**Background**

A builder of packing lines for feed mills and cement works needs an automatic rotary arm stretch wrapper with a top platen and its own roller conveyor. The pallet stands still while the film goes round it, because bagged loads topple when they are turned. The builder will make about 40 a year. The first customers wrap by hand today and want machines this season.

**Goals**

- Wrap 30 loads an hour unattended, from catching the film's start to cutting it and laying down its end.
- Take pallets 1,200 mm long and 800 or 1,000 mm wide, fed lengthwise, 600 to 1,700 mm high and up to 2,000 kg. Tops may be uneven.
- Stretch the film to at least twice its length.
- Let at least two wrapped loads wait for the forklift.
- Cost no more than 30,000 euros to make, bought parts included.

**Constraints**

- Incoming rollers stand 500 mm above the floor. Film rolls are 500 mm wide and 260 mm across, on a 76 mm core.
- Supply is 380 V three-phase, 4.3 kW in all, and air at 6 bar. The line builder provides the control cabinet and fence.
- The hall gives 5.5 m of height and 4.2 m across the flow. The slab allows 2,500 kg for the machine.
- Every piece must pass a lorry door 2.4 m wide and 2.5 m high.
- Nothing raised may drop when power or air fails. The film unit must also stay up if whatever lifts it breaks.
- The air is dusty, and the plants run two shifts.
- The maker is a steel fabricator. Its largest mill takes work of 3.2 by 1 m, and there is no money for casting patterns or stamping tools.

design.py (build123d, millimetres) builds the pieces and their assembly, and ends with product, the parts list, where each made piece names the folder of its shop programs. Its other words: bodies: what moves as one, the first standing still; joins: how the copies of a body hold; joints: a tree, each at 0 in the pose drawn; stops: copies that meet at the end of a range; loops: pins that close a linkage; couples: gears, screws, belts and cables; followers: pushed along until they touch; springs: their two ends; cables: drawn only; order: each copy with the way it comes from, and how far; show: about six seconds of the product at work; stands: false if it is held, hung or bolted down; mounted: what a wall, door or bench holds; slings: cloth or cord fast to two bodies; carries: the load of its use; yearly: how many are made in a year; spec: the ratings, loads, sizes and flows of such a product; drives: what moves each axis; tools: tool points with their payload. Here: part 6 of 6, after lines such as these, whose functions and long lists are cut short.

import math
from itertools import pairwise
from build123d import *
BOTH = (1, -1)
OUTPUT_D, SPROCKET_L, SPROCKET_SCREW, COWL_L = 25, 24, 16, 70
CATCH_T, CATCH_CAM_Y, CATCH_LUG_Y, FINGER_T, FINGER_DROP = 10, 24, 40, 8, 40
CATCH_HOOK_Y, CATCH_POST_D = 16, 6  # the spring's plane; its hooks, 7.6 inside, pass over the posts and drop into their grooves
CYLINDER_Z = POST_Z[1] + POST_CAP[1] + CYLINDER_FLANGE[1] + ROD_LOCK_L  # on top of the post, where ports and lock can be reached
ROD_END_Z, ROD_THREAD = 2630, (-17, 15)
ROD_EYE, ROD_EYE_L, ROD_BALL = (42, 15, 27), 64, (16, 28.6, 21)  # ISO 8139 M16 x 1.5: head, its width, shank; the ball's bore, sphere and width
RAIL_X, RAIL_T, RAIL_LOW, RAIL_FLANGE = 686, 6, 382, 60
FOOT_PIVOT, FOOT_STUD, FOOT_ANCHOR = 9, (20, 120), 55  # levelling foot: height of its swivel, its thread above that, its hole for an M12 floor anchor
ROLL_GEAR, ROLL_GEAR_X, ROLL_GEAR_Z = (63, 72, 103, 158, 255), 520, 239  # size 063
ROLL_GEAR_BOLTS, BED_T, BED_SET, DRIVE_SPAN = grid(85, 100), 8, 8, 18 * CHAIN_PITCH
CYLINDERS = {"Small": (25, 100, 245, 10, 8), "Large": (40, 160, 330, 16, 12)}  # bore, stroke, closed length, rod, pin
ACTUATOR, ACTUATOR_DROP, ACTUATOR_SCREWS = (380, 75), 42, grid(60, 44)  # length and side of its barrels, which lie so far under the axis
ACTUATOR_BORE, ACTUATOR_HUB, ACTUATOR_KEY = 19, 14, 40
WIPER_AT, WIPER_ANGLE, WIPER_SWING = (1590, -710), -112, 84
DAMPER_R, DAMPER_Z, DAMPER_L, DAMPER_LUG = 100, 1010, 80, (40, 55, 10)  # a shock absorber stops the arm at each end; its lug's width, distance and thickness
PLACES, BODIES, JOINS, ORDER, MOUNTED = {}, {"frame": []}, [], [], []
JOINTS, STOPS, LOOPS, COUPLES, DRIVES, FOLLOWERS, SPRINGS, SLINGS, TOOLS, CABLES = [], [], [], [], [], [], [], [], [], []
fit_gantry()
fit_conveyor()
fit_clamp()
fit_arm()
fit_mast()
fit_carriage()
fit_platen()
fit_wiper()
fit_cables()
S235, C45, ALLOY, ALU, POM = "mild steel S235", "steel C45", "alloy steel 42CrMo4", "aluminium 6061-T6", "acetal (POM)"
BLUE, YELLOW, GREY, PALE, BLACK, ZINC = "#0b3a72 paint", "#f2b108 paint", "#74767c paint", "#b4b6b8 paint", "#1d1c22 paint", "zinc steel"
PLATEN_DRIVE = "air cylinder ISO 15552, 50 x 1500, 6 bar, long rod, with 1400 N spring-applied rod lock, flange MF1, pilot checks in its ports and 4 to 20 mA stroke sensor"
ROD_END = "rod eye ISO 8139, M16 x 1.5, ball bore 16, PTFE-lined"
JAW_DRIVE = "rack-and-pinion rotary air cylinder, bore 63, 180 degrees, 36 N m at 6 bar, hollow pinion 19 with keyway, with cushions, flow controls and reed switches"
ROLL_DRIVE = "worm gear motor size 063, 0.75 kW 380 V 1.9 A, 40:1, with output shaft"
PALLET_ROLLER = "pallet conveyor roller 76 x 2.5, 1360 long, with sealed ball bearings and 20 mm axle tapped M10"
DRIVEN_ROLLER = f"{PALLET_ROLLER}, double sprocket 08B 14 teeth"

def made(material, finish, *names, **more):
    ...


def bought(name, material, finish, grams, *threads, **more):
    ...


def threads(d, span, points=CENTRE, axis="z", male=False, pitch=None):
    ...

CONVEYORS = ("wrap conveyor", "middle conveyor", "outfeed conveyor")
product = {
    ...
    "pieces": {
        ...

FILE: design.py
        **{f"{word} spring post": bought(f"grooved spring post M6, groove 4 x 2 at {reach} mm", "steel", ZINC, grams, threads(CATCH_POST_D, (0, -8), male=True))
           for word, reach, grams in (("Short", CATCH_CAM_Y - CATCH_HOOK_Y, 4.4), ("Long", CATCH_LUG_Y - CATCH_HOOK_Y, 8))},
        **made(S235, PALE, "Scissor channel", "Rod channel", "Inner cross bar", "Outer cross bar", "Plain link", "Bushed link", "Seam plate"),
        **made(C45, ZINC, "Scissor rung", "Short scissor pin", "Long scissor pin"),
        **made(ALU, "aluminium", "Scissor slider"),
        **made(S235, BLACK, "Platen cap", "Platen lug", "Platen hub", "Platen rib", "Platen plate", "Skirt stay", "Platen skirt"),
        **made("foam", "#d9d6d2 foam", "Platen pad"),
        "Platen cylinder": bought(PLATEN_DRIVE, "aluminium", "#dcdcdc paint", 10900),
        "Platen rod": bought(PLATEN_DRIVE, "steel", "chrome", 6100, threads(16, tuple(ROD_END_Z + z - CYLINDER_Z for z in ROD_THREAD), male=True, pitch=1.5)),
        "Rod eye": bought(ROD_END, "steel", ZINC, 175, threads(16, (ROD_EYE_L, ROD_EYE_L - 28), pitch=1.5)),
        "Rod eye ball": bought(ROD_END, "steel", "steel", 53),
        **made(S235, GREY, "Drive rail", "Sensor rail", "Run-out rail", "End stop", "Stop cheek", "Chain guard", "End chain guard", "Drive guard", "Stand leg", "Stand tie",
               "Box bar", "Stand nut plate", "Motor bed", "Valve plate", "Clamp stand-off"),
        **made(S235, ZINC, "Eye bracket", "Fishplate", "Motor shim"),
        "End buffer": bought("rubber buffer 50 x 45, M10", "rubber", "black rubber", 130, threads(10, (0, -10), male=True)),
        "Gravity roller": bought(PALLET_ROLLER, "steel", ZINC, 6400),
        "Driven roller": bought(DRIVEN_ROLLER, "steel", ZINC, 6900),
        **{f"{kind} roller axle": bought(name, "steel", ZINC, 3330, *(threads(10, (side * (RAIL_X - RAIL_T), side * (RAIL_X - RAIL_T - 22))) for side in BOTH))
           for kind, name in (("Gravity", PALLET_ROLLER), ("Driven", DRIVEN_ROLLER))},
        "Roller chain": bought("roller chain 08B-1, 34 pitches", "steel", "blackened steel", 300),
        "Drive chain": bought("roller chain 08B-1, 50 pitches", "steel", "blackened steel", 440),
        "Drive sprocket": bought("sprocket 08B-1, 14 teeth, bore 25, keyway 8", "steel C45", "steel", 260, threads(6, (OUTPUT_D / 2, 20.5), [(0, SPROCKET_SCREW)], "y")),
        "Conveyor motor": bought(ROLL_DRIVE, "aluminium", "#26262c paint", 15500, threads(8, (-ROLL_GEAR[1], 25 - ROLL_GEAR[1]), [(y, x) for x, y in ROLL_GEAR_BOLTS], "y")),
        "Conveyor motor shaft": bought(ROLL_DRIVE, "steel", "steel", 560),
        "Foot base": bought("levelling foot M16 x 100, swivel base 80 with anchor lug", "steel", "blackened steel", 370),
        "Foot stud": bought("levelling foot M16 x 100, swivel base 80 with anchor lug", "steel", "zinc steel", 195, threads(16, FOOT_STUD, male=True)),
        "Valve manifold": bought("valve terminal with five 5/2 solenoid valves, 24 V 2 W each, dump valve, rear ports and inputs for the reed switches", "aluminium", "aluminium", 1200),
        "Filter regulator": bought("air filter regulator G1/4 with gauge and shut-off, 6 bar", "aluminium", "#c9c4c0 paint", 380),
        "Terminal box": bought("steel terminal box 500 x 200 x 180, IP54, with terminals, glands, fused 12 V 150 W hot-wire transformer and keyed socket", "steel", "#22232b paint", 7500),
        **made(S235, GREY, "Clamp plate", "Clamp bar", "Clamp sleeve", "Front jaw", "Jaw shaft", "Rear jaw", "Jaw arm", "Jaw tube", "Jaw crank"),
        "Jaw actuator": bought(JAW_DRIVE, "aluminium", "aluminium", 5600, threads(8, (0, 16), ACTUATOR_SCREWS)),
        "Jaw actuator pinion": bought(JAW_DRIVE, "steel", "steel", 480, threads(6, (ACTUATOR_BORE / 2, 17.5), [(0, ACTUATOR[1] + ACTUATOR_HUB / 2)], "y")),
        **made(S235, YELLOW, "Wiper foot", "Wiper post", "Lower bearing plate", "Upper bearing plate", "Push hub", "Push arm", "Push lug", "Cylinder lug",
               "Upper fork plate", "Lower fork plate", "Wiper plate"),
        **made(S235, YELLOW, "Damper lug", threads=threads(16, (0, DAMPER_LUG[2]), pitch=1.5)),
        "Shock absorber": bought("shock absorber M16 x 1.5, stroke 12, 25 J, with stop collar", "steel", "blackened steel", 95, threads(16, (0, DAMPER_L - 8), male=True, pitch=1.5)),
        "Wiper rib": {"folder": "foot_rib", "material": S235, "finish": YELLOW},
        **made(S235, PALE, "Swivel", "Swivel lever", "Wiper tab", "Cutter bow"),
        **made(S235, ZINC, "Small spacer", "Large spacer", "Ball spacer"),
        **made(C45, "steel", "Push shaft"),
        **made("rubber NBR", "black rubber", "Jaw pad"),
        "Wiper brush": bought("strip brush 440 long in a flanged holder, nylon bristles 1 x 265", "PA6", "black plastic", 700),
        **{f"{word} cylinder{part}": bought(f"round air cylinder {size[0]} x {size[1]} with cushions, ball eyes, flow controls and reed switches, 6 bar", material, finish, grams[k])
           for (word, size), grams in zip(CYLINDERS.items(), ((290, 190, 15), (760, 600, 20)))
           for k, (part, material, finish) in enumerate((("", "aluminium", "aluminium"), (" rod", "steel", "chrome"), (" ball", "steel", "steel")))},
        "Wire insulator": bought("ceramic stand-off with wire terminal, M5", "ceramic", "white plastic", 14, threads(5, (0, -10), male=True)),
        "Wire tensioner": bought("ceramic stand-off with sprung hot-wire terminal, M5", "ceramic", "white plastic", 22, threads(5, (0, -10), male=True)),
    },
    "bodies": BODIES,
    "joins": JOINS,
    "joints": JOINTS,
    "stops": STOPS,
    "loops": LOOPS,
    "couples": COUPLES,
    "followers": FOLLOWERS,
    "springs": SPRINGS,
    "slings": SLINGS,
    "drives": DRIVES,
    "tools": TOOLS,
    # Rails, from the cabinet (left out) by the socket on the far right leg and the socket of the conveyor's terminal box:
    #   380 V three-phase with earth, 16 A, through the cabinet's main switch, fuses and safety contactors; 24 V DC, 3 A, fused, for sensors and PLC;
    #   24 V DC, 2 A, through the safety relay, for every valve's coil; air at 6 bar, filtered, behind the cabinet's lockable shut-off;
    #   12 V AC, 12.5 A, from the terminal box's transformer.
    # Each motor is earthed by its cable; leg, top frame, arm, mast, carriage and each conveyor frame have an earth stud and a wire.
    # Every inverter's cable is screened and carries nothing but its motor and brake; signals have screened cables, and slip rings, of their own.
    # Arm motor, 2.7 A (5.4 peak): 1.5 kW inverter; its brake: a contactor and the motor's rectifier. Both by the 12 mm cable, 6 x 1.5 mm2.
    # Its encoder: 6 mm cable to a PLC counter, zeroed by the home sensor (5 mm lead) at the cut position. The PLC stops the mast there, or square to the load
    #   for a change of film; it raises the jaws only there, lowers them while the mast is on the far side, and feeds the arm's angle forward to the film motor.
    # Lift motor, 1.1 A (2.2 peak): 0.55 kW inverter; its brake: a contactor and the motor's rectifier. Both by 10 mm cables (6 x 0.75 mm2) and the slip ring.
    # Its encoder: 5 mm cable to J7 of the sensor board. A PLC counter, zeroed at the lower limit, has the carriage's height to 0.2 mm.
    # Film motor, 1.1 A (2.2 peak): 0.55 kW inverter, by 8 mm cables (4 x 0.75 mm2) and the slip ring.
    # Lift limits, dancer sensor and gate sensor: 4 mm leads to J2 to J6 of the sensor board; J1 by 7 mm cables (10 x 0.25 mm2) and the slip ring
    #   to three PLC inputs, that counter, the 4 to 20 mA input that trims the film motor's speed, and the gate's two channels of the safety relay.
    # Platen valve block, 4 x 3 W, and the stroke sensor: 7 mm cable to PLC outputs on the safety rail, the relay's feedback loop and a 4 to 20 mA input.
    #   The platen rests on the load, so its stroke gives the count at which the carriage turns back, with the web under the skirt.
    # Conveyor motors, 1.9 A (3.8 peak): a 0.75 kW inverter each, from the terminal box by 4 x 1.5 mm2; the outfeed's lies in a 20 mm conduit.
    # Hot wire, 0.8 mm nichrome, 1.1 ohm, 11 A: two 5 mm leads (4 mm2) from the transformer, timed by a solid-state relay. The motors' fans sit on their own shafts.
    # Emergency stop (two channels, 6 mm cable) and the open gate trip the safety relay. It opens the contactors, so that both brakes fall in, and cuts the wire's heat
    #   and the valves' rail: both dump valves vent, the rod lock grips the platen's rod, and the pilot checks shut.
    # The machine runs inside a fence with light curtains, in the same safety circuit; like the cabinet, they are left out.
    "cables": CABLES,
    "order": ORDER,
    "carries": [{"on": [f"Driven roller-{k}" for k in range(2, 12)], "newtons": 20000},  # a 2,000 kg pallet
                {"on": ["End stop-1"], "newtons": 14000, "way": [0, -1, 0]}],  # the same, when it has rolled down the run-out
    "stands": False,
    "mounted": MOUNTED,  # the floor anchors of foot plates and levelling feet aren't drawn
    "show": [
        {"move": dict.fromkeys(CONVEYORS, 540), "seconds": 1},
        {"move": {"platen": 420, "rear jaw": 90, "front jaw": 90}, "seconds": 1},
        {"move": {"arm": 450, "fast roller": 4500, "dancer": -30}, "seconds": 1.7, "steady": True},
        {"move": {"arm": 540, "lift": 100, "fast roller": 5400, "rear jaw": 0, "front jaw": 135}, "seconds": 0.4, "steady": True},
        {"move": {"arm": 630, "lift": 350, "fast roller": 6300, "front jaw": 180}, "seconds": 0.4, "steady": True},
        {"move": {"arm": 810, "lift": 750, "fast roller": 8100, "dancer": -40}, "seconds": 0.7, "steady": True},
        {"move": {"arm": 990, "lift": 930, "fast roller": 9900, "front jaw": 0}, "seconds": 0.7, "steady": True},
        {"move": {"arm": 1440, "lift": 0, "fast roller": 14400, "dancer": -15}, "seconds": 1.7, "steady": True},
        {"move": {"rear jaw": 90, "front jaw": 90}, "seconds": 0.6},
        {"move": {"push arm": WIPER_SWING}, "seconds": 0.8},
        {"move": {"push arm": WIPER_SWING, "cutter": 90}, "seconds": 0.5},
        {"move": {"push arm": WIPER_SWING, "cutter": 0}, "seconds": 0.3},
        {"move": {"push arm": WIPER_SWING, "wiper": 90}, "seconds": 0.6},
        {"move": {"push arm": 0, "wiper": 0, "platen": 0}, "seconds": 1},
        {"move": dict.fromkeys(CONVEYORS, 1080), "seconds": 1},
    ],
    "spec": {"grams": 2000000, "volts": 380, "watts": 4300},
}
